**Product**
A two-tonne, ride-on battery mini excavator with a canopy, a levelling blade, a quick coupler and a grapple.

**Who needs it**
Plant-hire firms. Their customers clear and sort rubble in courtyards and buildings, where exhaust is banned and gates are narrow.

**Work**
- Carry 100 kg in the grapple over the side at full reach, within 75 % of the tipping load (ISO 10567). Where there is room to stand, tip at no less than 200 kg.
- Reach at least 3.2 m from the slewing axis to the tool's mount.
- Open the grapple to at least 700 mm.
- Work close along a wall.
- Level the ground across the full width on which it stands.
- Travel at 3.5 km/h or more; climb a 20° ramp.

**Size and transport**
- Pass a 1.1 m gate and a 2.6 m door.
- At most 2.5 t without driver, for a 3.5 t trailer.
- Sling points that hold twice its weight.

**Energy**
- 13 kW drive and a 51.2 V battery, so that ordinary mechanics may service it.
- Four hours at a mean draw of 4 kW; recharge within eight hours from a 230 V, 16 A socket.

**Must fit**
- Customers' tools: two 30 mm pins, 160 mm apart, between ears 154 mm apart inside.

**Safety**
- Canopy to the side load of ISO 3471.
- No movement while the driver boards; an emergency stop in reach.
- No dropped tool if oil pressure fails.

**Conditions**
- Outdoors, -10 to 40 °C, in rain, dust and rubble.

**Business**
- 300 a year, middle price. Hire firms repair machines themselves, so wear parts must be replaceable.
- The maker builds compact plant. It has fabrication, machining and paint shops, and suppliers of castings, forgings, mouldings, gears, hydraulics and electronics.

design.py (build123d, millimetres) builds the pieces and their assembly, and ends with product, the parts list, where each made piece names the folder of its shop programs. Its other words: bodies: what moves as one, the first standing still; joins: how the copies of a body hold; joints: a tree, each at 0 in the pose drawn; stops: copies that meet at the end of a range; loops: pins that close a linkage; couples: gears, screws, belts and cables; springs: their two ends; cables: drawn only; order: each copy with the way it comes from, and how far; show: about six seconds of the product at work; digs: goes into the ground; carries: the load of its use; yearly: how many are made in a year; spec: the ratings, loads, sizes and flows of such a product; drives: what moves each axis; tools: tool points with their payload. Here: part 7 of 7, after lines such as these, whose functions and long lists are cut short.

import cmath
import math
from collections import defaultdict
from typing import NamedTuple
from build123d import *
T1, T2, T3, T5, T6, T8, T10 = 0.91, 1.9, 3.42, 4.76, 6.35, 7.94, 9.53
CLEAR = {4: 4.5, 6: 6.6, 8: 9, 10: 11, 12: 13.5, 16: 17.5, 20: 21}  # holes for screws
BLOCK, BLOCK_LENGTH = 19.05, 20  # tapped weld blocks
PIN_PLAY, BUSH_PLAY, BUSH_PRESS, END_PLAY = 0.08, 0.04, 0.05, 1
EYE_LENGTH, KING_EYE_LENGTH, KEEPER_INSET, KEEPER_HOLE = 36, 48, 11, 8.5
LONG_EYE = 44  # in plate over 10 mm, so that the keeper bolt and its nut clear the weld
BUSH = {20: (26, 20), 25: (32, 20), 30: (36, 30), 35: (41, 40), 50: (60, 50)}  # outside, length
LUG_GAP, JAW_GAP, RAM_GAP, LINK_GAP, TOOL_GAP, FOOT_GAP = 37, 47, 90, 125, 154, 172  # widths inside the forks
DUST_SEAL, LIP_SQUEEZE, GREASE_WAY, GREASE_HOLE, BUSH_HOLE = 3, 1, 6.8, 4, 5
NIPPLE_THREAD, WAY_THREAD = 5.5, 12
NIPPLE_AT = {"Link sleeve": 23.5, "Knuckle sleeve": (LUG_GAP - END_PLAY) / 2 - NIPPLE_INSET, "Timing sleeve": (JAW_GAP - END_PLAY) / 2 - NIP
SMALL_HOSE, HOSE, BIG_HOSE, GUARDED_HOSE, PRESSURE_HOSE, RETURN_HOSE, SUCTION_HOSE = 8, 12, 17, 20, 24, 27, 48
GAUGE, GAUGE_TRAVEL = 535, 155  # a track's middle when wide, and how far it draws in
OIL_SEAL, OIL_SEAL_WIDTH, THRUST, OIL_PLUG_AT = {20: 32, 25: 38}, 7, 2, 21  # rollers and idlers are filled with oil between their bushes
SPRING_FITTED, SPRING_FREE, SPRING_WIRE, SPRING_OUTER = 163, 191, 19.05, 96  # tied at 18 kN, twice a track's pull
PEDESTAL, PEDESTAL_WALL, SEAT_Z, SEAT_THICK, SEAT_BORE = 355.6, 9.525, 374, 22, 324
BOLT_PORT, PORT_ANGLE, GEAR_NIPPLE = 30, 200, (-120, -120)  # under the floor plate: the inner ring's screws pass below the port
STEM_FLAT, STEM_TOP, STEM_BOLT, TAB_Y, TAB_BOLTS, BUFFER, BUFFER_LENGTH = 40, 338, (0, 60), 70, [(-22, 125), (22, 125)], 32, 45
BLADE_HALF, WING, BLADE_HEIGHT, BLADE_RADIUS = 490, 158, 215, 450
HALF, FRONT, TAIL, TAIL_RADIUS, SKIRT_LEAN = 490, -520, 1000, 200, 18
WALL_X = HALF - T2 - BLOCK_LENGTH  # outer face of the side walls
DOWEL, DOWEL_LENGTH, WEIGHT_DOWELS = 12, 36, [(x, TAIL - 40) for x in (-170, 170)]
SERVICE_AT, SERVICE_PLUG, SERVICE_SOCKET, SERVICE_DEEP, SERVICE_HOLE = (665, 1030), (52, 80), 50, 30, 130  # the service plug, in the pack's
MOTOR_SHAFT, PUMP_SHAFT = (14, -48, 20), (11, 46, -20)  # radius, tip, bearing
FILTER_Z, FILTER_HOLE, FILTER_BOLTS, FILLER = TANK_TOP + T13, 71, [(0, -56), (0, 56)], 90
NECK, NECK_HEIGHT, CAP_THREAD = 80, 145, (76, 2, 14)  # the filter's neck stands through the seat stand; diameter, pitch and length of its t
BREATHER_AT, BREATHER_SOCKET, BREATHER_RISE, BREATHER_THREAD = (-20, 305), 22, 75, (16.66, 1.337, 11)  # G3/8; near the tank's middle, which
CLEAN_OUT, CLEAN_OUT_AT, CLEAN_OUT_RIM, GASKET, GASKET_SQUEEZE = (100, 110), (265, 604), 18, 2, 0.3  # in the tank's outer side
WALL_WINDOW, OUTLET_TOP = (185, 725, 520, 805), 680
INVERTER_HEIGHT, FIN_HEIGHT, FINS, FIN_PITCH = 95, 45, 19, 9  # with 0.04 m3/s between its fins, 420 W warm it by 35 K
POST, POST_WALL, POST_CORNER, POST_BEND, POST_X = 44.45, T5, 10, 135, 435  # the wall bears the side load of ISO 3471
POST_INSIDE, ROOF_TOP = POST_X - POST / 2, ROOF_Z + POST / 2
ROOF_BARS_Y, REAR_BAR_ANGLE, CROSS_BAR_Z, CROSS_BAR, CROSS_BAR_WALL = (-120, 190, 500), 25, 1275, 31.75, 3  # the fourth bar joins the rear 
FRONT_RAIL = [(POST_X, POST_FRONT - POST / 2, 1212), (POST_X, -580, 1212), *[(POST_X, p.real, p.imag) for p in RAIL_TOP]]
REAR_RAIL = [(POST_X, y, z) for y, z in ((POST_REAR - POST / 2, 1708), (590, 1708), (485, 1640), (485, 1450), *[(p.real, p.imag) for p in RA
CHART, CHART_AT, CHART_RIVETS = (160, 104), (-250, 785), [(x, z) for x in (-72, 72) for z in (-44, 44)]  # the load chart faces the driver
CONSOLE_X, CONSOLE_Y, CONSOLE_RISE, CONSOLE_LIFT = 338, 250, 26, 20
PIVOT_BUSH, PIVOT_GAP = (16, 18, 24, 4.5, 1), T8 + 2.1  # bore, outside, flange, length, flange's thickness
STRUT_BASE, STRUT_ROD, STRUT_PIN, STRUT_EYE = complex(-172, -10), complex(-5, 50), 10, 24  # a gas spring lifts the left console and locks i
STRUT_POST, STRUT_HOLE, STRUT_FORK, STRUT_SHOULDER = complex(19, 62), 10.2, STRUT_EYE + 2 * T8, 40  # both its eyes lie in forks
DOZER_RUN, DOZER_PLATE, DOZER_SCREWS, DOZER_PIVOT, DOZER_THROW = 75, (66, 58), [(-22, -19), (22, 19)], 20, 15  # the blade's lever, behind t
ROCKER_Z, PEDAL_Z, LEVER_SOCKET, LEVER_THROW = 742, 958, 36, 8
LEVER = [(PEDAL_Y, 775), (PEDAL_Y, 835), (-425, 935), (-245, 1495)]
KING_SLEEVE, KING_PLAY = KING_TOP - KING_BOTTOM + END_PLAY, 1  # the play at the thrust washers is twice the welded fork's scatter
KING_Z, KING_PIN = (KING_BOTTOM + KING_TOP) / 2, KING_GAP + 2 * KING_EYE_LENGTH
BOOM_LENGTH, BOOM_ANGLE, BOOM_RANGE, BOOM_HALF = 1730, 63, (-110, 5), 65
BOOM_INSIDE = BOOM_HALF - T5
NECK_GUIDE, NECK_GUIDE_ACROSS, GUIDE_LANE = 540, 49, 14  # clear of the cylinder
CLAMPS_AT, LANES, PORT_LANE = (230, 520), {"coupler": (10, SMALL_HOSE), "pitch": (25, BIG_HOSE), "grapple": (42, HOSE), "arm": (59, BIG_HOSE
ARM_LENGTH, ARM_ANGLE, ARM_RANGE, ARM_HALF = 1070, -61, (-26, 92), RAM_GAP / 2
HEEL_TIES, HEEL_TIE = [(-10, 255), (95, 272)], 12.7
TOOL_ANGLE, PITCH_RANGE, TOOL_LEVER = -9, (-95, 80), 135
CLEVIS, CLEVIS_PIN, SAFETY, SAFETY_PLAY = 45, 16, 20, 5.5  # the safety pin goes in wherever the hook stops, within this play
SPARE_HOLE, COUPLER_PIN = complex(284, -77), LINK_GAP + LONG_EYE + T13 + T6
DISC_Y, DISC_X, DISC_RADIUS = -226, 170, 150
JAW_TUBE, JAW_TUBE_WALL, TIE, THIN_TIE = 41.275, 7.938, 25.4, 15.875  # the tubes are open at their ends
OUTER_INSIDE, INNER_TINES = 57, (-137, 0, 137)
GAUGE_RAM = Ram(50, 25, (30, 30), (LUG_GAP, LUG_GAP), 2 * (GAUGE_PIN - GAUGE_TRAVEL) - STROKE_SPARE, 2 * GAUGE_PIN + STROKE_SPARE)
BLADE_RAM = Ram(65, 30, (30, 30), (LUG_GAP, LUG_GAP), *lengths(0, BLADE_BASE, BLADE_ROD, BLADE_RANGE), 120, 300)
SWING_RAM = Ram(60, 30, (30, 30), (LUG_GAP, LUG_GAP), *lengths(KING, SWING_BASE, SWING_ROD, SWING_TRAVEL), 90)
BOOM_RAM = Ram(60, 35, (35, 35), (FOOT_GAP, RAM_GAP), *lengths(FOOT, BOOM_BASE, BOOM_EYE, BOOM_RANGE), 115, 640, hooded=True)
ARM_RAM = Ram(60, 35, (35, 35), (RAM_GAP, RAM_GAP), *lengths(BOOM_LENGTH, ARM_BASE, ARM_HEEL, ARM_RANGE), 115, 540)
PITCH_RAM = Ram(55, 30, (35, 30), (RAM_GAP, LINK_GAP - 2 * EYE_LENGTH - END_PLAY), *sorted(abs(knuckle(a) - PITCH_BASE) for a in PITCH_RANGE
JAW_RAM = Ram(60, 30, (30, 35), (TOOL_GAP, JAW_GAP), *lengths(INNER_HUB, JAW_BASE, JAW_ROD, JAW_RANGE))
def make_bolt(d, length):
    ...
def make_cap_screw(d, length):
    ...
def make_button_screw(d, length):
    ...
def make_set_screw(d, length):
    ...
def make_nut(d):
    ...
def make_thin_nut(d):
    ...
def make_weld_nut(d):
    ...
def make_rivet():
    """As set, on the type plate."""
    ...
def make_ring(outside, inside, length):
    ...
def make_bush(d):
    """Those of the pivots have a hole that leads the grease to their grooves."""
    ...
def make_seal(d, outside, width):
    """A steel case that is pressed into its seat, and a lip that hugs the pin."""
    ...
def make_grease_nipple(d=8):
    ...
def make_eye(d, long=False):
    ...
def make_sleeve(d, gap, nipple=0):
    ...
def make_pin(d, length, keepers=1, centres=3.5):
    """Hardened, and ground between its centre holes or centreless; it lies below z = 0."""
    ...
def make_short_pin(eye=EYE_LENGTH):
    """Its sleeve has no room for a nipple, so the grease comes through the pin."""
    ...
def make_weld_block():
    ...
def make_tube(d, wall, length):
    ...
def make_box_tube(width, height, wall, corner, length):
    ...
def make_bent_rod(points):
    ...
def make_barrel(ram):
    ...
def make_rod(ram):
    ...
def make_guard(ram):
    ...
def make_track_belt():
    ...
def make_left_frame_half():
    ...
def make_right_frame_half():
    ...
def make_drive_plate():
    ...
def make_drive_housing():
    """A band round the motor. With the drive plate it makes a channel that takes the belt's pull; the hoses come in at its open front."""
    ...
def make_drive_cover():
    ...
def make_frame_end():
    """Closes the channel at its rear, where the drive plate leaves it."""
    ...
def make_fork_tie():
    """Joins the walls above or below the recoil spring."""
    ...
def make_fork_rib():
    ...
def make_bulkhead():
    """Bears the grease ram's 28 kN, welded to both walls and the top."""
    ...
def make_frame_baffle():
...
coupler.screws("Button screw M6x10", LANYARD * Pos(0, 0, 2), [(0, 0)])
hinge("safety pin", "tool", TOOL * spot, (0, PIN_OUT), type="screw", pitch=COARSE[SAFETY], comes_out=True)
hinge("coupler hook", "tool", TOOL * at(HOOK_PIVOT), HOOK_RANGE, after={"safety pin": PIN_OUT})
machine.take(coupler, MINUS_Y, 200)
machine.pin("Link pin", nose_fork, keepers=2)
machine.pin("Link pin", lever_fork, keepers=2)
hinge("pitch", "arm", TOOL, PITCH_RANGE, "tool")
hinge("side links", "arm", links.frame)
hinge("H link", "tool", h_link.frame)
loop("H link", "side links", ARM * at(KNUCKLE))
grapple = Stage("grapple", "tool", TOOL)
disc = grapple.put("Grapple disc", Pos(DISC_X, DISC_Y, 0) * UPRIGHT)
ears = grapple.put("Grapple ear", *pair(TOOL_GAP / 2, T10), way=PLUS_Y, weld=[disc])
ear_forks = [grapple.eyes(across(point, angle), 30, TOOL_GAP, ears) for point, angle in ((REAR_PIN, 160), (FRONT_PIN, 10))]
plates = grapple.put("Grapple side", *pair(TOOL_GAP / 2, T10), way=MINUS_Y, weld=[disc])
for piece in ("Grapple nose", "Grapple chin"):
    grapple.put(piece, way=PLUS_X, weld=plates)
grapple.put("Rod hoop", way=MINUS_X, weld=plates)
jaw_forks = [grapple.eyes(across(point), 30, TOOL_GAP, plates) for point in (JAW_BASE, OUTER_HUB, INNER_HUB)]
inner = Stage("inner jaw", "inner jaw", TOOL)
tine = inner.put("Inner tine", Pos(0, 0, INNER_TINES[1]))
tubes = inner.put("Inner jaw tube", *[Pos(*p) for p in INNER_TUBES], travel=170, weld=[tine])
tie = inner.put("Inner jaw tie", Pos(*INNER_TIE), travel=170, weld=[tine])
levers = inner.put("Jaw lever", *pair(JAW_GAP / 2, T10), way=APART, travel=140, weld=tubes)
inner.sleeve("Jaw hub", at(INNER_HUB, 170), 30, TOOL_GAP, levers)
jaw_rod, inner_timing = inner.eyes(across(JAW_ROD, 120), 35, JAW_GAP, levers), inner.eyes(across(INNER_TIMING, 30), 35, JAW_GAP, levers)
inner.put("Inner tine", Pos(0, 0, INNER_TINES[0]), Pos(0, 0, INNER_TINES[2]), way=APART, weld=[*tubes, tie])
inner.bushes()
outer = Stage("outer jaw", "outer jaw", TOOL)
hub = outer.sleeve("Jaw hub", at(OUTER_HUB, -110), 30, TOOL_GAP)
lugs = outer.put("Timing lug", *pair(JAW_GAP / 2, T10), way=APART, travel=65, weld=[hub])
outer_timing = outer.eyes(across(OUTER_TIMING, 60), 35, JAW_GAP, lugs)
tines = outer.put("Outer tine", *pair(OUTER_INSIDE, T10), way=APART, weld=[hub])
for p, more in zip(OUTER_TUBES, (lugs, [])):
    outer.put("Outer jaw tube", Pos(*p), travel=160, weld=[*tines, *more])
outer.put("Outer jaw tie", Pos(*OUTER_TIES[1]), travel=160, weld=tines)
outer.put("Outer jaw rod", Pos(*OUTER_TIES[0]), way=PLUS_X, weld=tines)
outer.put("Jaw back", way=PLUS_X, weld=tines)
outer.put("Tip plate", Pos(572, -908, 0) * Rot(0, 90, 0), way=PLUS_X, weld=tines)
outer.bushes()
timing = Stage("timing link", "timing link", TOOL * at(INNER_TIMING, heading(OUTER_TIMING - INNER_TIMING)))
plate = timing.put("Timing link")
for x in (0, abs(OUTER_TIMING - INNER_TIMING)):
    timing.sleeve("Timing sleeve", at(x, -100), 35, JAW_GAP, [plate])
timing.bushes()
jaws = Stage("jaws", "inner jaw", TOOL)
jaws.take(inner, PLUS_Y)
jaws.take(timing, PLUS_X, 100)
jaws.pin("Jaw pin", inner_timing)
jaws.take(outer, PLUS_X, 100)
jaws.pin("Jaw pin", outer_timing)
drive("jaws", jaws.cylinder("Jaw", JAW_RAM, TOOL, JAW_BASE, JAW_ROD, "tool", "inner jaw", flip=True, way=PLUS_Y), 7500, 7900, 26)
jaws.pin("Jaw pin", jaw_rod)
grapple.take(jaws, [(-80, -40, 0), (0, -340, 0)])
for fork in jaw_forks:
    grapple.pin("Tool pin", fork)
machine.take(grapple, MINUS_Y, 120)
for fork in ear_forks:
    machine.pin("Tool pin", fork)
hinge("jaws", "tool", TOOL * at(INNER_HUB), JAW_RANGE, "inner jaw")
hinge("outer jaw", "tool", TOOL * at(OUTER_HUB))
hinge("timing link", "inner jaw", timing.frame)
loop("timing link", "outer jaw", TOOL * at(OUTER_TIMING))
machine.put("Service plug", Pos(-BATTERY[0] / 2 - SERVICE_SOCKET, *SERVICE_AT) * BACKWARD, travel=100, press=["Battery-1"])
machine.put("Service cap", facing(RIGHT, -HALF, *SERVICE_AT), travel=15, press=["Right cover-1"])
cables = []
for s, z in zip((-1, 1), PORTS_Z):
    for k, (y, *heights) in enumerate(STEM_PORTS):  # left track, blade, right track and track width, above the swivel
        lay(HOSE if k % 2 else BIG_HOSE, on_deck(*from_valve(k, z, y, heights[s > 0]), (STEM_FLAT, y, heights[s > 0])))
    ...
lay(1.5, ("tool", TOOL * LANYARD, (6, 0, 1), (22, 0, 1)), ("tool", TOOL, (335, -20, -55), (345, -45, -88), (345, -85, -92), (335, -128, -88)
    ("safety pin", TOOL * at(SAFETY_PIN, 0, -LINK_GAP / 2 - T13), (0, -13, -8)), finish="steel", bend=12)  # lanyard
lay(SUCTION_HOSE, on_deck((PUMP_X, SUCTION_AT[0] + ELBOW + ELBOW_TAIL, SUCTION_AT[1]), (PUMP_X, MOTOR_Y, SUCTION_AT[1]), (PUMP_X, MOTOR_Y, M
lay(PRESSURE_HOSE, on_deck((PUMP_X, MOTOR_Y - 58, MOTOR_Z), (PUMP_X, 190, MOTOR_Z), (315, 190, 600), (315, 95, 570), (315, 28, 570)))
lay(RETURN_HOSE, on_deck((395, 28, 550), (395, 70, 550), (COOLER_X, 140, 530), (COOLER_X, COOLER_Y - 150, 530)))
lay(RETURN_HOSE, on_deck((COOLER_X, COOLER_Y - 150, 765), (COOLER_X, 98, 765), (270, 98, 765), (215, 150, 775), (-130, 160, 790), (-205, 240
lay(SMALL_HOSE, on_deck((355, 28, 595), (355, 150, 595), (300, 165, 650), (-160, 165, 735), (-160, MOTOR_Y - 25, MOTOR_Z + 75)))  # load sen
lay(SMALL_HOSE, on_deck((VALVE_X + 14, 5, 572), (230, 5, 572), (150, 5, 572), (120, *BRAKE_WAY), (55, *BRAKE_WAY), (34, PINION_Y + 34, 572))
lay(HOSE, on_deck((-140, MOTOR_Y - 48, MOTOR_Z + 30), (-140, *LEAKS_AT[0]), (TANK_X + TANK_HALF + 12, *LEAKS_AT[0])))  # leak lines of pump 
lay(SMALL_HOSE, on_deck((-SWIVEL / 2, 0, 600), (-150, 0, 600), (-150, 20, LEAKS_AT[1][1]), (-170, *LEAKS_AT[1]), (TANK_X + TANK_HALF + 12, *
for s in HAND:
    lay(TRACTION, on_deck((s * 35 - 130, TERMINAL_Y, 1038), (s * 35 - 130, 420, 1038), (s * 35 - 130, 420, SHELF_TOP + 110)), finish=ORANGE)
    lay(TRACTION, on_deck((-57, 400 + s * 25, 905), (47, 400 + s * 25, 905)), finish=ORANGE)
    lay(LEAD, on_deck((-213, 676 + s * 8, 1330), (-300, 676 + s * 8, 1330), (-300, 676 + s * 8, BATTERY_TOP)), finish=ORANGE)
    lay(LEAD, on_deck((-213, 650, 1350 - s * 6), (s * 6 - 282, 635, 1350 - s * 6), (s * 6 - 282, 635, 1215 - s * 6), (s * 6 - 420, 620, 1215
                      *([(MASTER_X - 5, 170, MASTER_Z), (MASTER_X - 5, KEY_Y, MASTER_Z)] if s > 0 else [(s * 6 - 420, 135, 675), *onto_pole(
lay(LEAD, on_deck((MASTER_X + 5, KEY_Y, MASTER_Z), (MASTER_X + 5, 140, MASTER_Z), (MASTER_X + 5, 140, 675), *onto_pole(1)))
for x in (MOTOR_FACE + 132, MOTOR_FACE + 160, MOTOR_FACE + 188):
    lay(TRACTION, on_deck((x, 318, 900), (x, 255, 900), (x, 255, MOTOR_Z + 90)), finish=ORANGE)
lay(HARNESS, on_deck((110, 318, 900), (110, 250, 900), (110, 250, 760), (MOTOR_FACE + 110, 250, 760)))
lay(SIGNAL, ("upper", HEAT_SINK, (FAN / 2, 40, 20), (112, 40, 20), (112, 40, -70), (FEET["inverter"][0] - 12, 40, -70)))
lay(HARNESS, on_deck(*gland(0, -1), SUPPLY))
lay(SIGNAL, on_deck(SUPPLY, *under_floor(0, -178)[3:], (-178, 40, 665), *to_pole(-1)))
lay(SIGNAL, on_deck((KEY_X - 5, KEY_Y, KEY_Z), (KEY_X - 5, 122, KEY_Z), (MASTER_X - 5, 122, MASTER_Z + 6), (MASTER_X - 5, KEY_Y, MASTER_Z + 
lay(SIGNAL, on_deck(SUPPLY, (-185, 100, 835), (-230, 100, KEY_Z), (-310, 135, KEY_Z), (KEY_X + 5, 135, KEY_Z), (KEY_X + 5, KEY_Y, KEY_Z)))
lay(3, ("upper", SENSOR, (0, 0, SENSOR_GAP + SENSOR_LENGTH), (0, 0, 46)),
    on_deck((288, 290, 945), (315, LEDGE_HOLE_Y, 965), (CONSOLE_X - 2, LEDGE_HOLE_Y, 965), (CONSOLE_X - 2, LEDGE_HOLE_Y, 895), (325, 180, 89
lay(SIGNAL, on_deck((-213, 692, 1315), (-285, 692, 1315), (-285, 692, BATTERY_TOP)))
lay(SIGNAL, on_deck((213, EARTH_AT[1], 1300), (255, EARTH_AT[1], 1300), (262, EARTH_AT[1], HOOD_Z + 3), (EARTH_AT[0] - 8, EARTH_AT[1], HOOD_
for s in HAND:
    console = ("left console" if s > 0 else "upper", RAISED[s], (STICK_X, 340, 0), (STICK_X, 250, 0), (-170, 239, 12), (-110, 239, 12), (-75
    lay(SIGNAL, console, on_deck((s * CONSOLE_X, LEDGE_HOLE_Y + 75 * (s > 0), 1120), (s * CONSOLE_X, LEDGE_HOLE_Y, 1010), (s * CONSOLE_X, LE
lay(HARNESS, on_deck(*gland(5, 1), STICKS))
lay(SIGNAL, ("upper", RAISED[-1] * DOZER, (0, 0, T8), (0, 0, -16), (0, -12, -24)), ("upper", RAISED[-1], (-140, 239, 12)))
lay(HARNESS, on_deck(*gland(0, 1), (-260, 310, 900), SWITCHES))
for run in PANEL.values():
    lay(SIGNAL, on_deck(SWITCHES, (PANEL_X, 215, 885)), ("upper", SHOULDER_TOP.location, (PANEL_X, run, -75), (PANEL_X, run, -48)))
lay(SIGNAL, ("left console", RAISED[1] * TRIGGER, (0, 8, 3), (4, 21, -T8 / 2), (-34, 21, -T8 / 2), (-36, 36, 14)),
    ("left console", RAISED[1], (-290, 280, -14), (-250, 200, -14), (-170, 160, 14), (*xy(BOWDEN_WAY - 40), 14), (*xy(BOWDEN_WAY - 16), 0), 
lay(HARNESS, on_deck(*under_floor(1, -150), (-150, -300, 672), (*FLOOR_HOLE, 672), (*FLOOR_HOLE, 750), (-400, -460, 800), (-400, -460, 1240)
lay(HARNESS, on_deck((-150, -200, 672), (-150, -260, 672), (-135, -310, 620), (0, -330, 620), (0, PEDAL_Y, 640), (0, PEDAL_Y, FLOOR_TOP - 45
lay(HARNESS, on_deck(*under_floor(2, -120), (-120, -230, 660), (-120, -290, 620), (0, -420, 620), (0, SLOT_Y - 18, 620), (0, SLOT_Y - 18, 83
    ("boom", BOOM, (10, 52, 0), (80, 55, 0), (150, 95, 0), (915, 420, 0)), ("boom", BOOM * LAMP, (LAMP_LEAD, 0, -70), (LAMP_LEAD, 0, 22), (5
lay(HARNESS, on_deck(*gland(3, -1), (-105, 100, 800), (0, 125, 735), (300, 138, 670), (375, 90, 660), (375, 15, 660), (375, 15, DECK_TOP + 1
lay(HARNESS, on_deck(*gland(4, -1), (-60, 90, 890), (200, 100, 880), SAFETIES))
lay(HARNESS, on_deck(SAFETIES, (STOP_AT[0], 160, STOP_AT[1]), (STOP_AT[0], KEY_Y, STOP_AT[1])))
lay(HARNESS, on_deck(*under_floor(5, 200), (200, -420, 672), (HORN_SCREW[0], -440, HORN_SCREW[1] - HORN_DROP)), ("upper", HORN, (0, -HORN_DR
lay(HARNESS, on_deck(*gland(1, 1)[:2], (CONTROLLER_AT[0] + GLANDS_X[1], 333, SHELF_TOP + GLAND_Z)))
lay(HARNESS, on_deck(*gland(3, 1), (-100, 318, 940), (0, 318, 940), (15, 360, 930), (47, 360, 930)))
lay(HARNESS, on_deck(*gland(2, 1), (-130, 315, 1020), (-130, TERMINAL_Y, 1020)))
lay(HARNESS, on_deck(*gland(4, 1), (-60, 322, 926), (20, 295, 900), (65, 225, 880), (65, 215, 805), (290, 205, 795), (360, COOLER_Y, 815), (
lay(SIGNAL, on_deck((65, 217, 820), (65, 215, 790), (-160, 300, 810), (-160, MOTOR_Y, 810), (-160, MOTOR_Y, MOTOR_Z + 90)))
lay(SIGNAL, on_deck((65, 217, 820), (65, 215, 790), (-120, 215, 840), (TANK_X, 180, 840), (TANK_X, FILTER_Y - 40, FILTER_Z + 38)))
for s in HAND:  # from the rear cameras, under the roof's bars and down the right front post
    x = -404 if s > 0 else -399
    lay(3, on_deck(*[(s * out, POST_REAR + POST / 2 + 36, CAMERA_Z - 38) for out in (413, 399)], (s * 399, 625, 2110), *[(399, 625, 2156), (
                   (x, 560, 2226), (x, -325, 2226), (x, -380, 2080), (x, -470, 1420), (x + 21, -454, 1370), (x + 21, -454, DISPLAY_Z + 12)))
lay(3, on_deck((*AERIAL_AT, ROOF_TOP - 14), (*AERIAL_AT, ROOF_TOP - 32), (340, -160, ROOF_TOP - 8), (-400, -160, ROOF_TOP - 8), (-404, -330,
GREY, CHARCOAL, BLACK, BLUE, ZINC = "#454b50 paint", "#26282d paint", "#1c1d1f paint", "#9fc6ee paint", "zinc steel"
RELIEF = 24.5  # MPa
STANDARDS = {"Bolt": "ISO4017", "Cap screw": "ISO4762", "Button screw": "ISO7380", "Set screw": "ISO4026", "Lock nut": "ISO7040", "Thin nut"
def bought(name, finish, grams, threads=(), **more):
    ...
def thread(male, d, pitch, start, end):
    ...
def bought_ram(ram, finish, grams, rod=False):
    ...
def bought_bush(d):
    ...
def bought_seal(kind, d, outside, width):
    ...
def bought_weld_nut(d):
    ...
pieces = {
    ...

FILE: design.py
    "Arm barrel": bought_ram(ARM_RAM, GREY, 7200),
    "Arm rod": bought_ram(ARM_RAM, "chrome", 5200, rod=True),
    "Pitch barrel": bought_ram(PITCH_RAM, GREY, 6200),
    "Pitch rod": bought_ram(PITCH_RAM, "chrome", 3800, rod=True),
    "Jaw barrel": bought_ram(JAW_RAM, GREY, 3800),
    "Jaw rod": bought_ram(JAW_RAM, "chrome", 1800, rod=True),
    "Weld nut M6": bought_weld_nut(6),
    "Weld nut M8": bought_weld_nut(8),
    "Weld nut M10": bought_weld_nut(10),
    "Bush 20": bought_bush(20),
    "Bush 25": bought_bush(25),
    "Bush 30": bought_bush(30),
    "Bush 35": bought_bush(35),
    "Bush 50": bought_bush(50),
    "Dust seal 30": bought_seal("pin dust seal", 30, BUSH[30][0], DUST_SEAL),
    "Dust seal 35": bought_seal("pin dust seal", 35, BUSH[35][0], DUST_SEAL),
    "Dust seal 50": bought_seal("pin dust seal", 50, BUSH[50][0], DUST_SEAL),
    "Oil seal 20": bought_seal("triple-lip oil and mud seal", 20, OIL_SEAL[20], OIL_SEAL_WIDTH),
    "Oil seal 25": bought_seal("triple-lip oil and mud seal", 25, OIL_SEAL[25], OIL_SEAL_WIDTH),
    "Thrust washer 20": bought("bronze thrust washer 20 x 44 x 2", "brass", 21, material="phosphor bronze"),
    "Thrust washer 25": bought("bronze thrust washer 25 x 54 x 2", "brass", 31, material="phosphor bronze"),
    "Thrust washer 50": bought("bronze thrust washer 50 x 76 x 2, with grease grooves", "brass", 44, material="phosphor bronze"),
    "Grease nipple": bought("grease nipple DIN 71412 A M8", ZINC, 4, [thread(True, 8, 1.25, (0, 0, 0), (0, 0, -NIPPLE_THREAD))]),
    "Small grease nipple": bought("grease nipple DIN 71412 A M6", ZINC, 3, [thread(True, 6, 1, (0, 0, 0), (0, 0, -NIPPLE_THREAD))]),
    "Oil plug": bought("socket plug M8 x 8, coated with sealant", ZINC, 2, [thread(True, 8, 1.25, (0, 0, 0), (0, 0, -8))]),
}

for name in places:
    kind, _, size = name.rpartition(" ")
    if kind in STANDARDS:
        pieces[name] = {"bought": f"{STANDARDS[kind]} {size}"}
    elif "bought" not in pieces[name]:
        pieces[name]["folder"] = name.lower().replace(" ", "_")


def work(axis, ram, span):
    """A cylinder's stroke turns its axis through the whole range; its piston pushes with the relief pressure."""
    return {"drive": f"{axis} rod", "by": "fluid", "out": axis, "travel": span[1] - span[0], "rated": round(RELIEF * math.pi * ram.bore**2 / 4)}


def copies(piece, shape):
    return [place * shape for place in places[piece]]


if __name__ == "__main__":
    assembly = Compound(children=[
        *copies("Eye 30", make_eye(30)),  # Eye 30
        *copies("Eye 35", make_eye(35)),  # Eye 35
        *copies("Eye 50", make_eye(50)),  # Eye 50
        *copies("Long eye 30", make_eye(30, long=True)),  # Long eye 30
        *copies("Long eye 35", make_eye(35, long=True)),  # Long eye 35
        *copies("Short sleeve", make_sleeve(30, LUG_GAP, nipple=None)),  # Short sleeve
        *copies("Knuckle sleeve", make_sleeve(30, LUG_GAP, NIPPLE_AT["Knuckle sleeve"])),  # Knuckle sleeve
        *copies("Timing sleeve", make_sleeve(35, JAW_GAP, NIPPLE_AT["Timing sleeve"])),  # Timing sleeve
        *copies("Link sleeve", make_sleeve(30, LINK_GAP, NIPPLE_AT["Link sleeve"])),  # Link sleeve
        *copies("Jaw hub", make_sleeve(30, TOOL_GAP)),  # Jaw hub
        *copies("Arm sleeve", make_sleeve(35, 2 * BOOM_INSIDE)),  # Arm sleeve
        *copies("Foot sleeve", make_sleeve(35, FOOT_GAP)),  # Foot sleeve
        *copies("King sleeve", make_sleeve(50, KING_SLEEVE)),  # King sleeve
        *copies("Short pin", make_short_pin()),  # Short pin
        *copies("Swing pin", make_short_pin(LONG_EYE)),  # Swing pin
        *copies("Link pin", make_pin(30, LINK_GAP + 2 * LONG_EYE, keepers=2)),  # Link pin
        *copies("Coupler pin", make_pin(30, COUPLER_PIN)),  # Coupler pin
        *copies("Tool pin", make_pin(30, TOOL_GAP + 2 * EYE_LENGTH)),  # Tool pin
        *copies("Jaw pin", make_pin(35, JAW_GAP + 2 * EYE_LENGTH)),  # Jaw pin
        *copies("Cylinder pin", make_pin(35, RAM_GAP + 2 * EYE_LENGTH)),  # Cylinder pin
        *copies("Arm pin", make_pin(35, 2 * BOOM_INSIDE + 2 * LONG_EYE)),  # Arm pin
        *copies("Foot pin", make_pin(35, FOOT_GAP + 2 * EYE_LENGTH)),  # Foot pin
        *copies("King pin", make_pin(50, KING_PIN, keepers=2, centres=0)),  # King pin
        *copies("Weld block", make_weld_block()),  # Weld block
        *copies("Centre web", make_centre_web()),  # Centre web
        *copies("Centre end", make_centre_end()),  # Centre end
        *copies("Centre top", make_centre_top()),  # Centre top
        *copies("Beam guide", make_beam_guide()),  # Beam guide
        *copies("Guide collar", make_guide_collar()),  # Guide collar
        *copies("Stop boss", make_stop_boss()),  # Stop boss
        *copies("Stop pin", make_stop_pin()),  # Stop pin
        *copies("Blade pivot lug", make_blade_pivot_lug()),  # Blade pivot lug
        *copies("Blade cylinder lug", make_blade_ram_lug()),  # Blade cylinder lug
        *copies("Slew pedestal", make_tube(PEDESTAL, PEDESTAL_WALL, PEDESTAL_HEIGHT)),  # Slew pedestal
        *copies("Slew seat", make_slew_seat()),  # Slew seat
        *copies("Left frame half", make_left_frame_half()),  # Left frame half
        *copies("Right frame half", make_right_frame_half()),  # Right frame half
        *copies("Bulkhead", make_bulkhead()),  # Bulkhead
        *copies("Yoke guide", make_yoke_guide()),  # Yoke guide
        *copies("Track skid", make_track_skid()),  # Track skid
        *copies("Drive plate", make_drive_plate()),  # Drive plate
        *copies("Drive housing", make_drive_housing()),  # Drive housing
        *copies("Drive cover", make_drive_cover()),  # Drive cover
        *copies("Side beam", make_side_beam()),  # Side beam
        *copies("Frame baffle", make_frame_baffle()),  # Frame baffle
        *copies("Frame end", make_frame_end()),  # Frame end
        *copies("Fork tie", make_fork_tie()),  # Fork tie
        *copies("Fork rib", make_fork_rib()),  # Fork rib
        *copies("Gauge lug", make_gauge_lug()),  # Gauge lug
        *copies("Track roller", make_roller()),  # Track roller
        *copies("Roller shaft", make_roller_shaft()),  # Roller shaft
        *copies("Idler", make_idler()),  # Idler
        *copies("Idler axle", make_idler_axle()),  # Idler axle
        *copies("Idler yoke", make_idler_yoke()),  # Idler yoke
        *copies("Recoil spring", make_recoil_spring()),  # Recoil spring
        *copies("Spring seat", make_ring(SPRING_OUTER, 25.5, T8)),  # Spring seat
        *copies("Sprocket", make_sprocket()),  # Sprocket
        *copies("Blade plate", make_blade_plate()),  # Blade plate
        *copies("Blade beam", make_blade_beam()),  # Blade beam
        *copies("Cutting edge", make_cutting_edge(2 * BLADE_HALF)),  # Cutting edge
        *copies("Edge rib", make_edge_rib()),  # Edge rib
        *copies("Blade arm", make_blade_arm()),  # Blade arm
        *copies("Blade rod lug", make_blade_rod_lug()),  # Blade rod lug
        *copies("Blade wing", make_blade_wing()),  # Blade wing
        *copies("Wing tongue", make_wing_tongue()),  # Wing tongue
        *copies("Wing edge", make_cutting_edge(WING)),  # Wing edge
        *copies("Wing rib", make_wing_rib()),  # Wing rib
        *copies("Blade wear strip", make_wear_strip(2 * BLADE_HALF)),  # Blade wear strip
        *copies("Wing wear strip", make_wear_strip(WING)),  # Wing wear strip
        *copies("Deck", make_deck()),  # Deck
        *copies("Ring pad", make_ring_pad()),  # Ring pad
        *copies("Deck rib", make_deck_rib()),  # Deck rib
        *copies("Nose web", make_nose_web()),  # Nose web
        *copies("Nose plate", make_nose_plate()),  # Nose plate
        *copies("Front bearer", make_front_bearer()),  # Front bearer
        *copies("Rear bearer", make_rear_bearer()),  # Rear bearer
        *copies("Side wall", make_side_wall()),  # Side wall
        *copies("Left side wall", make_side_wall(OUTLET_TOP)),  # Left side wall
        *copies("Cross wall", make_cross_wall()),  # Cross wall
        *copies("Cooler duct", make_cooler_duct()),  # Cooler duct
        *copies("Duct collar", make_duct_collar()),  # Duct collar
        *copies("Swing anchor", make_swing_anchor()),  # Swing anchor
        *copies("Anchor web", make_anchor_web()),  # Anchor web
        *copies("Motor tray", make_motor_tray()),  # Motor tray
        *copies("Hood top", make_hood_top()),  # Hood top
        *copies("Pier pad", make_pier_pad()),  # Pier pad
        *copies("Left skirt", make_left_skirt()),  # Left skirt
        *copies("Right skirt", make_right_skirt()),  # Right skirt
        *copies("Skirt door", make_skirt_door()),  # Skirt door
        *copies("Left apron", make_left_apron()),  # Left apron
        *copies("Right apron", make_right_apron()),  # Right apron
        *copies("Torque tab", make_torque_tab()),  # Torque tab
        *copies("Slew pinion", make_slew_pinion()),  # Slew pinion
        *copies("Counterweight", make_counterweight()),  # Counterweight
        *copies("Battery pad", make_battery_pad()),  # Battery pad
        *copies("Tank bottom", make_tank_bottom()),  # Tank bottom
        *copies("Tank top", make_tank_top()),  # Tank top
        *copies("Tank end", make_tank_end()),  # Tank end
        *copies("Tank baffle", make_tank_baffle()),  # Tank baffle
        *copies("Filter flange", make_filter_flange()),  # Filter flange
        *copies("Cover flange", make_clean_out(T10, 6)),  # Cover flange
        *copies("Tank gasket", make_clean_out(GASKET, CLEAR[6])),  # Tank gasket
        *copies("Tank cover", make_clean_out(T3, CLEAR[6], opening=False)),  # Tank cover
        *copies("Shelf", make_shelf()),  # Shelf
        *copies("Fan shroud", make_fan_shroud()),  # Fan shroud
        *copies("Controller board", make_controller_board()),  # Controller board
        *copies("Floor plate", make_floor_plate()),  # Floor plate
        *copies("Floor strip", make_floor_strip()),  # Floor strip
        *copies("Floor ledge", make_floor_ledge()),  # Floor ledge
        *copies("Floor mat", make_floor_mat()),  # Floor mat
        *copies("Step sill", make_step_sill()),  # Step sill
        *copies("Stand top", make_stand_top()),  # Stand top
        *copies("Stand front", make_stand_front()),  # Stand front
        *copies("Stand back", make_stand_back()),  # Stand back
        *copies("Stand hatch", make_stand_hatch()),  # Stand hatch
        *copies("Well side", make_well_side()),  # Well side
        *copies("Left shoulder", make_left_shoulder()),  # Left shoulder
        *copies("Right shoulder", make_right_shoulder()),  # Right shoulder
        *copies("Left cover", make_left_cover()),  # Left cover
        *copies("Right cover", make_right_cover()),  # Right cover
        *copies("Rear hood", make_rear_hood()),  # Rear hood
        *copies("Charger hood", make_charger_hood()),  # Charger hood
        *copies("Console bracket", make_console_bracket()),  # Console bracket
        *copies("Strut lug", make_strut_lug()),  # Strut lug
        *copies("Strut cheek", make_strut_cheek()),  # Strut cheek
        *copies("Strut post", make_tube(BLOCK, 0, STRUT_FORK)),  # Strut post
        *copies("Left console frame", make_console_frame(handle=True)),  # Left console frame
        *copies("Right console frame", make_console_frame()),  # Right console frame
        *copies("Console stud", make_console_stud()),  # Console stud
        *copies("Stick plate", make_stick_plate()),  # Stick plate
        *copies("Lever plate", make_stick_plate(DOZER_PLATE, DOZER_SCREWS)),  # Lever plate
        *copies("Left shell", make_left_shell()),  # Left shell
        *copies("Right shell", make_right_shell()),  # Right shell
        *copies("Travel lever", make_bent_rod([(0, *p) for p in LEVER])),  # Travel lever
        *copies("Left pedal", make_left_pedal()),  # Left pedal
        *copies("Right pedal", make_right_pedal()),  # Right pedal
        *copies("Canopy foot", make_canopy_foot()),  # Canopy foot
        *copies("Canopy hoop", make_canopy_hoop()),  # Canopy hoop
        *copies("Kick plate", make_kick_plate()),  # Kick plate
        *copies("Cross bar", make_tube(CROSS_BAR, CROSS_BAR_WALL, 2 * POST_INSIDE)),  # Cross bar
        *copies("Roof bar", make_box_tube(POST, POST, POST_WALL, POST_CORNER, 2 * POST_INSIDE)),  # Roof bar
        *copies("Roof", make_roof()),  # Roof
        *copies("Visor gusset", make_visor_gusset()),  # Visor gusset
        *copies("Lifting eye", make_lifting_eye()),  # Lifting eye
        *copies("Pier strap", make_pier_strap()),  # Pier strap
        *copies("Pier front", make_pier_front()),  # Pier front
        *copies("Pier side", make_pier_side()),  # Pier side
        *copies("Pier foot", make_pier_foot()),  # Pier foot
        *copies("Front handrail", make_bent_rod(FRONT_RAIL)),  # Front handrail
        *copies("Rear handrail", make_bent_rod(REAR_RAIL)),  # Rear handrail
        *copies("Type plate", make_type_plate()),  # Type plate
        *copies("Load chart", make_type_plate(CHART, CHART_RIVETS)),  # Load chart
        *copies("Skylight", make_skylight()),  # Skylight
        *copies("Skylight tape", make_skylight_tape()),  # Skylight tape
        *copies("Post back", make_post_back()),  # Post back
        *copies("Post lug", make_post_lug()),  # Post lug
        *copies("Post side", make_post_side()),  # Post side
        *copies("Post shelf", make_post_shelf()),  # Post shelf
        *copies("Swing lever", make_swing_lever()),  # Swing lever
        *copies("Left boom side", make_boom_side(hand_hole=True)),  # Left boom side
        *copies("Right boom side", make_boom_side(hand_hole=False)),  # Right boom side
        *copies("Boom belly", make_boom_belly()),  # Boom belly
        *copies("Belly strap", make_belly_strap()),  # Belly strap
        *copies("Boom back", make_boom_back()),  # Boom back
        *copies("Boom baffle", make_boom_baffle()),  # Boom baffle
        *copies("Foot cheek", make_foot_cheek()),  # Foot cheek
        *copies("Tip cheek", make_tip_cheek()),  # Tip cheek
        *copies("Belly lug", make_belly_lug()),  # Belly lug
        *copies("Back lug", make_back_lug()),  # Back lug
        *copies("Arm side", make_arm_side()),  # Arm side
        *copies("Arm belly", make_arm_belly()),  # Arm belly
        *copies("Arm back", make_arm_back()),  # Arm back
        *copies("Heel plate", make_heel_plate()),  # Heel plate
        *copies("Heel tie", make_tube(HEEL_TIE, 0, RAM_GAP)),  # Heel tie
        *copies("Side link", make_side_link()),  # Side link
        *copies("H link side", make_h_link_side()),  # H link side
        *copies("H link web", make_h_link_web()),  # H link web
        *copies("Blade guard", make_guard(BLADE_RAM)),  # Blade guard
        *copies("Arm guard", make_guard(ARM_RAM)),  # Arm guard
        *copies("Boom guard", make_guard(BOOM_RAM)),  # Boom guard
        *copies("Pitch guard", make_guard(PITCH_RAM)),  # Pitch guard
        *copies("Left coupler side", make_coupler_side(keepers=False)),  # Left coupler side
        *copies("Right coupler side", make_coupler_side(keepers=True)),  # Right coupler side
        *copies("Coupler bridge", make_coupler_bridge()),  # Coupler bridge
        *copies("Pin plate", make_pin_plate()),  # Pin plate
        *copies("Coupler hook", make_coupler_hook()),  # Coupler hook
        *copies("Grapple disc", make_grapple_disc()),  # Grapple disc
        *copies("Grapple ear", make_grapple_ear()),  # Grapple ear
        *copies("Grapple side", make_grapple_side()),  # Grapple side
        *copies("Grapple nose", make_grapple_nose()),  # Grapple nose
        *copies("Grapple chin", make_grapple_chin()),  # Grapple chin
        *copies("Rod hoop", make_rod_hoop()),  # Rod hoop
        *copies("Inner tine", make_inner_tine()),  # Inner tine
        *copies("Inner jaw tube", make_tube(JAW_TUBE, JAW_TUBE_WALL, 2 * INNER_TINES[2] + 34)),  # Inner jaw tube
        *copies("Inner jaw tie", make_tube(TIE, 0, 2 * INNER_TINES[2] + 26)),  # Inner jaw tie
        *copies("Jaw lever", make_jaw_lever()),  # Jaw lever
        *copies("Outer tine", make_outer_tine()),  # Outer tine
        *copies("Outer jaw tube", make_tube(JAW_TUBE, JAW_TUBE_WALL, TOOL_GAP + 2)),  # Outer jaw tube
        *copies("Outer jaw tie", make_tube(TIE, 0, TOOL_GAP - 4)),  # Outer jaw tie
        *copies("Outer jaw rod", make_tube(THIN_TIE, 0, 2 * OUTER_INSIDE)),  # Outer jaw rod
        *copies("Jaw back", make_jaw_back()),  # Jaw back
        *copies("Tip plate", make_tip_plate()),  # Tip plate
        *copies("Timing lug", make_timing_lug()),  # Timing lug
        *copies("Timing link", make_timing_link()),  # Timing link
        *copies("Track belt", make_track_belt()),  # Track belt
        *copies("Travel motor", make_travel_motor()),  # Travel motor
        *copies("Travel hub", make_travel_hub()),  # Travel hub
        *copies("Grease ram", make_grease_ram()),  # Grease ram
        *copies("Tie washer", make_ring(40, 17, 6)),  # Tie washer
        *copies("Slew inner ring", make_slew_inner_ring()),  # Slew inner ring
        *copies("Slew outer ring", make_slew_outer_ring()),  # Slew outer ring
        *copies("Slew motor", make_slew_motor()),  # Slew motor
        *copies("Slew shaft", make_slew_shaft()),  # Slew shaft
        *copies("Pinion washer", make_ring(42, 10.5, 4)),  # Pinion washer
        *copies("Swivel body", make_swivel_body()),  # Swivel body
        *copies("Swivel stem", make_swivel_stem()),  # Swivel stem
        *copies("Torque bush", make_ring(BUFFER + 0.6, 12.2, BUFFER_LENGTH)),  # Torque bush
        *copies("Drop pin", make_drop_pin()),  # Drop pin
        *copies("Battery", make_battery()),  # Battery
        *copies("Service plug", make_service_plug()),  # Service plug
        *copies("Service cap", make_blanking_plug(SERVICE_HOLE)),  # Service cap
        *copies("Dowel", make_ring(DOWEL + BUSH_PRESS, 7.5, DOWEL_LENGTH)),  # Dowel
        *copies("Auxiliary battery", make_auxiliary_battery()),  # Auxiliary battery
        *copies("Drive motor", make_drive_motor()),  # Drive motor
        *copies("Motor shaft", make_unit_shaft(*MOTOR_SHAFT)),  # Motor shaft
        *copies("Bell housing", make_bell_housing()),  # Bell housing
        *copies("Shaft coupling", make_shaft_coupling()),  # Shaft coupling
        *copies("Pump", make_pump()),  # Pump
        *copies("Pump shaft", make_unit_shaft(*PUMP_SHAFT)),  # Pump shaft
        *copies("Motor isolator", make_motor_isolator()),  # Motor isolator
        *copies("Main valve", make_main_valve()),  # Main valve
        *copies("Return filter", make_return_filter()),  # Return filter
        *copies("Suction socket", make_suction_socket()),  # Suction socket
        *copies("Suction strainer", make_suction_strainer()),  # Suction strainer
        *copies("Sight glass", make_sight_glass()),  # Sight glass
        *copies("Leak socket", make_ring(22, 15, 13)),  # Leak socket
        *copies("Drain socket", make_drain_socket()),  # Drain socket
        *copies("Breather socket", make_ring(BREATHER_SOCKET, BREATHER_THREAD[0], BREATHER_RISE)),  # Breather socket
        *copies("Tank breather", make_tank_breather()),  # Tank breather
        *copies("Filler cap", make_filler_cap()),  # Filler cap
        *copies("Neck grommet", make_blanking_plug(FILLER, NECK - 0.6)),  # Neck grommet
        *copies("Port plug", make_blanking_plug(BOLT_PORT)),  # Port plug
        *copies("Oil cooler", make_oil_cooler()),  # Oil cooler
        *copies("Cooler seal", make_cooler_seal()),  # Cooler seal
        *copies("Inverter", make_sealed_unit("inverter", INVERTER_HEIGHT)),  # Inverter
        *copies("Inverter fan", make_inverter_fan()),  # Inverter fan
        *copies("Contactor box", make_sealed_unit("contactor", 110)),  # Contactor box
        *copies("Charger", make_sealed_unit("charger", 125)),  # Charger
        *copies("Earth terminal", make_ring(16, 8.4, 2)),  # Earth terminal
        *copies("Controller case", make_controller_case()),  # Controller case
        *copies("Controller lid", make_controller_lid()),  # Controller lid
        *copies("Seat", make_seat()),  # Seat
        *copies("Joystick base", make_joystick_base()),  # Joystick base
        *copies("Joystick", make_joystick()),  # Joystick
        *copies("Grommet", make_grommet()),  # Grommet
        *copies("Pipe clip", make_pipe_clip()),  # Pipe clip
        *copies("Lock grip", make_lock_grip()),  # Lock grip
        *copies("Release trigger", make_release_trigger()),  # Release trigger
        *copies("Strut barrel", make_strut_barrel()),  # Strut barrel
        *copies("Strut rod", make_strut_rod()),  # Strut rod
        *copies("Strut screw", make_shoulder_screw(STRUT_PIN, STRUT_SHOULDER)),  # Strut screw
        *copies("Pivot bush", make_pivot_bush()),  # Pivot bush
        *copies("Pivot spacer", make_ring(PIVOT_BUSH[0], 12.2, PIVOT_GAP)),  # Pivot spacer
        *copies("Blade lever base", make_blade_lever_base()),  # Blade lever base
        *copies("Blade lever", make_blade_lever()),  # Blade lever
        *copies("Width switch", make_panel_part("selector")),  # Width switch
        *copies("Coupler switch", make_panel_part("guarded")),  # Coupler switch
        *copies("Buzzer", make_panel_part("buzzer")),  # Buzzer
        *copies("Horn", make_horn()),  # Horn
        *copies("Skirt spacer", make_ring(16, 8.4, HALF - T3 - WALL_X)),  # Skirt spacer
        *copies("Post boss", make_ring(20, 8, 12)),  # Post boss
        *copies("Rivet", make_rivet()),  # Rivet
        *copies("Travel unit", make_travel_unit()),  # Travel unit
        *copies("Travel rocker", make_travel_rocker()),  # Travel rocker
        *copies("Lever grip", make_lever_grip()),  # Lever grip
        *copies("Display", make_display()),  # Display
        *copies("Rear camera", make_rear_camera()),  # Rear camera
        *copies("Stop button", make_stop_button()),  # Stop button
        *copies("Key switch", make_key_switch()),  # Key switch
        *copies("Master switch", make_key_switch()),  # Master switch
        *copies("Lock switch", make_lock_switch()),  # Lock switch
        *copies("Spring washer", make_ring(29, 13, 3)),  # Spring washer
        *copies("Ring nut", make_ring(29, 22, 6)),  # Ring nut
        *copies("Aerial", make_aerial()),  # Aerial
        *copies("Extinguisher", make_extinguisher()),  # Extinguisher
        *copies("Work lamp", make_work_lamp()),  # Work lamp
        *copies("Hose clamp", make_hose_clamp(*LANES.values())),  # Hose clamp
        *copies("Hose guide", make_hose_clamp((GUIDE_LANE, BIG_HOSE))),  # Hose guide
        *copies("Hose union", make_hose_union()),  # Hose union
        *copies("Stop tap", make_stop_tap()),  # Stop tap
        *copies("Lock barrel", make_lock_barrel()),  # Lock barrel
        *copies("Lock rod", make_lock_rod()),  # Lock rod
        *copies("Clevis pin", make_shoulder_screw(CLEVIS_PIN, CLEVIS)),  # Clevis pin
        *copies("Safety pin", make_safety_pin()),  # Safety pin
        *copies("Lanyard eye", make_ring(12, 6.4, 2)),  # Lanyard eye
        *copies("Gauge barrel", make_barrel(GAUGE_RAM)),  # Gauge barrel
        *copies("Gauge rod", make_rod(GAUGE_RAM)),  # Gauge rod
        *copies("Blade barrel", make_barrel(BLADE_RAM)),  # Blade barrel
        *copies("Blade rod", make_rod(BLADE_RAM)),  # Blade rod
        *copies("Swing barrel", make_barrel(SWING_RAM)),  # Swing barrel
        *copies("Swing rod", make_rod(SWING_RAM)),  # Swing rod
        *copies("Boom barrel", make_barrel(BOOM_RAM)),  # Boom barrel
        *copies("Boom rod", make_rod(BOOM_RAM)),  # Boom rod
        *copies("Arm barrel", make_barrel(ARM_RAM)),  # Arm barrel
        *copies("Arm rod", make_rod(ARM_RAM)),  # Arm rod
        *copies("Pitch barrel", make_barrel(PITCH_RAM)),  # Pitch barrel
        *copies("Pitch rod", make_rod(PITCH_RAM)),  # Pitch rod
        *copies("Jaw barrel", make_barrel(JAW_RAM)),  # Jaw barrel
        *copies("Jaw rod", make_rod(JAW_RAM)),  # Jaw rod
        *copies("Weld nut M6", make_weld_nut(6)),  # Weld nut M6
        *copies("Weld nut M8", make_weld_nut(8)),  # Weld nut M8
        *copies("Weld nut M10", make_weld_nut(10)),  # Weld nut M10
        *copies("Bush 20", make_bush(20)),  # Bush 20
        *copies("Bush 25", make_bush(25)),  # Bush 25
        *copies("Bush 30", make_bush(30)),  # Bush 30
        *copies("Bush 35", make_bush(35)),  # Bush 35
        *copies("Bush 50", make_bush(50)),  # Bush 50
        *copies("Dust seal 30", make_seal(30, BUSH[30][0], DUST_SEAL)),  # Dust seal 30
        *copies("Dust seal 35", make_seal(35, BUSH[35][0], DUST_SEAL)),  # Dust seal 35
        *copies("Dust seal 50", make_seal(50, BUSH[50][0], DUST_SEAL)),  # Dust seal 50
        *copies("Oil seal 20", make_seal(20, OIL_SEAL[20], OIL_SEAL_WIDTH)),  # Oil seal 20
        *copies("Oil seal 25", make_seal(25, OIL_SEAL[25], OIL_SEAL_WIDTH)),  # Oil seal 25
        *copies("Thrust washer 20", make_ring(44, 20.3, THRUST)),  # Thrust washer 20
        *copies("Thrust washer 25", make_ring(54, 25.3, THRUST)),  # Thrust washer 25
        *copies("Thrust washer 50", make_ring(76, 50.3, THRUST)),  # Thrust washer 50
        *copies("Grease nipple", make_grease_nipple()),  # Grease nipple
        *copies("Small grease nipple", make_grease_nipple(6)),  # Small grease nipple
        *copies("Oil plug", make_set_screw(8, 8)),  # Oil plug
        *copies("Bolt M8x10", make_bolt(8, 10)),  # Bolt M8x10
        *copies("Bolt M8x16", make_bolt(8, 16)),  # Bolt M8x16
        *copies("Bolt M8x20", make_bolt(8, 20)),  # Bolt M8x20
        *copies("Bolt M8x65", make_bolt(8, 65)),  # Bolt M8x65
        *copies("Bolt M8x70", make_bolt(8, 70)),  # Bolt M8x70
        *copies("Bolt M8x90", make_bolt(8, 90)),  # Bolt M8x90
        *copies("Bolt M10x25", make_bolt(10, 25)),  # Bolt M10x25
        *copies("Bolt M12x30", make_bolt(12, 30)),  # Bolt M12x30
        *copies("Bolt M12x35", make_bolt(12, 35)),  # Bolt M12x35
        *copies("Bolt M12x45", make_bolt(12, 45)),  # Bolt M12x45
        *copies("Bolt M16x30", make_bolt(16, 30)),  # Bolt M16x30
        *copies("Bolt M16x45", make_bolt(16, 45)),  # Bolt M16x45
        *copies("Button screw M6x10", make_button_screw(6, 10)),  # Button screw M6x10
        *copies("Button screw M6x12", make_button_screw(6, 12)),  # Button screw M6x12
        *copies("Button screw M8x12", make_button_screw(8, 12)),  # Button screw M8x12
        *copies("Button screw M8x16", make_button_screw(8, 16)),  # Button screw M8x16
        *copies("Button screw M8x20", make_button_screw(8, 20)),  # Button screw M8x20
        *copies("Button screw M8x30", make_button_screw(8, 30)),  # Button screw M8x30
        *copies("Cap screw M4x10", make_cap_screw(4, 10)),  # Cap screw M4x10
        *copies("Cap screw M4x12", make_cap_screw(4, 12)),  # Cap screw M4x12
        *copies("Cap screw M4x50", make_cap_screw(4, 50)),  # Cap screw M4x50
        *copies("Cap screw M6x12", make_cap_screw(6, 12)),  # Cap screw M6x12
        *copies("Cap screw M6x16", make_cap_screw(6, 16)),  # Cap screw M6x16
        *copies("Cap screw M6x35", make_cap_screw(6, 35)),  # Cap screw M6x35
        *copies("Cap screw M8x16", make_cap_screw(8, 16)),  # Cap screw M8x16
        *copies("Cap screw M8x20", make_cap_screw(8, 20)),  # Cap screw M8x20
        *copies("Cap screw M8x50", make_cap_screw(8, 50)),  # Cap screw M8x50
        *copies("Cap screw M10x16", make_cap_screw(10, 16)),  # Cap screw M10x16
        *copies("Cap screw M10x25", make_cap_screw(10, 25)),  # Cap screw M10x25
        *copies("Cap screw M10x30", make_cap_screw(10, 30)),  # Cap screw M10x30
        *copies("Cap screw M10x35", make_cap_screw(10, 35)),  # Cap screw M10x35
        *copies("Cap screw M12x30", make_cap_screw(12, 30)),  # Cap screw M12x30
        *copies("Cap screw M12x35", make_cap_screw(12, 35)),  # Cap screw M12x35
        *copies("Cap screw M12x55", make_cap_screw(12, 55)),  # Cap screw M12x55
        *copies("Cap screw M12x65", make_cap_screw(12, 65)),  # Cap screw M12x65
        *copies("Lock nut M8", make_nut(8)),  # Lock nut M8

        *copies("Lock nut M12", make_nut(12)),  # Lock nut M12
        *copies("Set screw M8x10", make_set_screw(8, 10)),  # Set screw M8x10
        *copies("Thin nut M12x1", make_thin_nut(12)),  # Thin nut M12x1
        *copies("Washer M6", make_ring(12, 6.4, 1.6)),  # Washer M6
    ])

product = {
    "name": "Battery mini excavator with grapple",
    "yearly": 300,
    "pieces": pieces,
    "bodies": dict(bodies),
    "joins": joins,
    "joints": joints,
    "stops": stops,
    "loops": loops,
    "couples": couples,
    "springs": springs,
    "drives": drives,
    "tools": [{"on": "Grapple disc-1", "at": world(TOOL, DISC_X, -900, 0), "payload_kg": 100}],
    "digs": [name for name in bodies["blade"] if name.startswith(("Blade", "Wing", "Cutting edge", "Edge rib"))],
    "carries": [{"on": ["Seat-1"], "newtons": 1200}],
    "cables": cables,
    "order": groups + machine.steps,
    "show": [
        {"move": {"left gauge": -GAUGE_TRAVEL, "right gauge": -GAUGE_TRAVEL, "left console": CONSOLE_LIFT, "blade": 8, "blade lever": DOZER_THROW}, "seconds": 0.6},
        {"move": {"blade lever": 0, "pump drive": 720, "left track": 360, "right track": 360, "left lever": LEVER_THROW, "right lever": LEVER_THROW}, "seconds": 0.8},
        {"move": {"left gauge": 0, "right gauge": 0, "left lever": 0, "right lever": 0, "boom": -22, "arm": 48, "pitch": -20, "jaws": -10, "swing": -10, "blade": -2}, "seconds": 1.3},
        {"move": {"boom": -25, "jaws": 42}, "seconds": 0.8},
        {"move": {"boom": 0, "arm": 70, "pitch": -60, "slew": -70, "swing": -30}, "seconds": 1.4},
        {"move": {"jaws": 0}, "seconds": 0.5},
        {"move": {"arm": 0, "pitch": 0, "slew": 0, "swing": 0, "blade": 0, "left console": 0}, "seconds": 1.2},
    ],
    "spec": {"grams": 2100000, "volts": 51.2, "watts": 13000,
             "work": [work("boom", BOOM_RAM, BOOM_RANGE), work("arm", ARM_RAM, ARM_RANGE), work("pitch", PITCH_RAM, PITCH_RANGE)]},
}
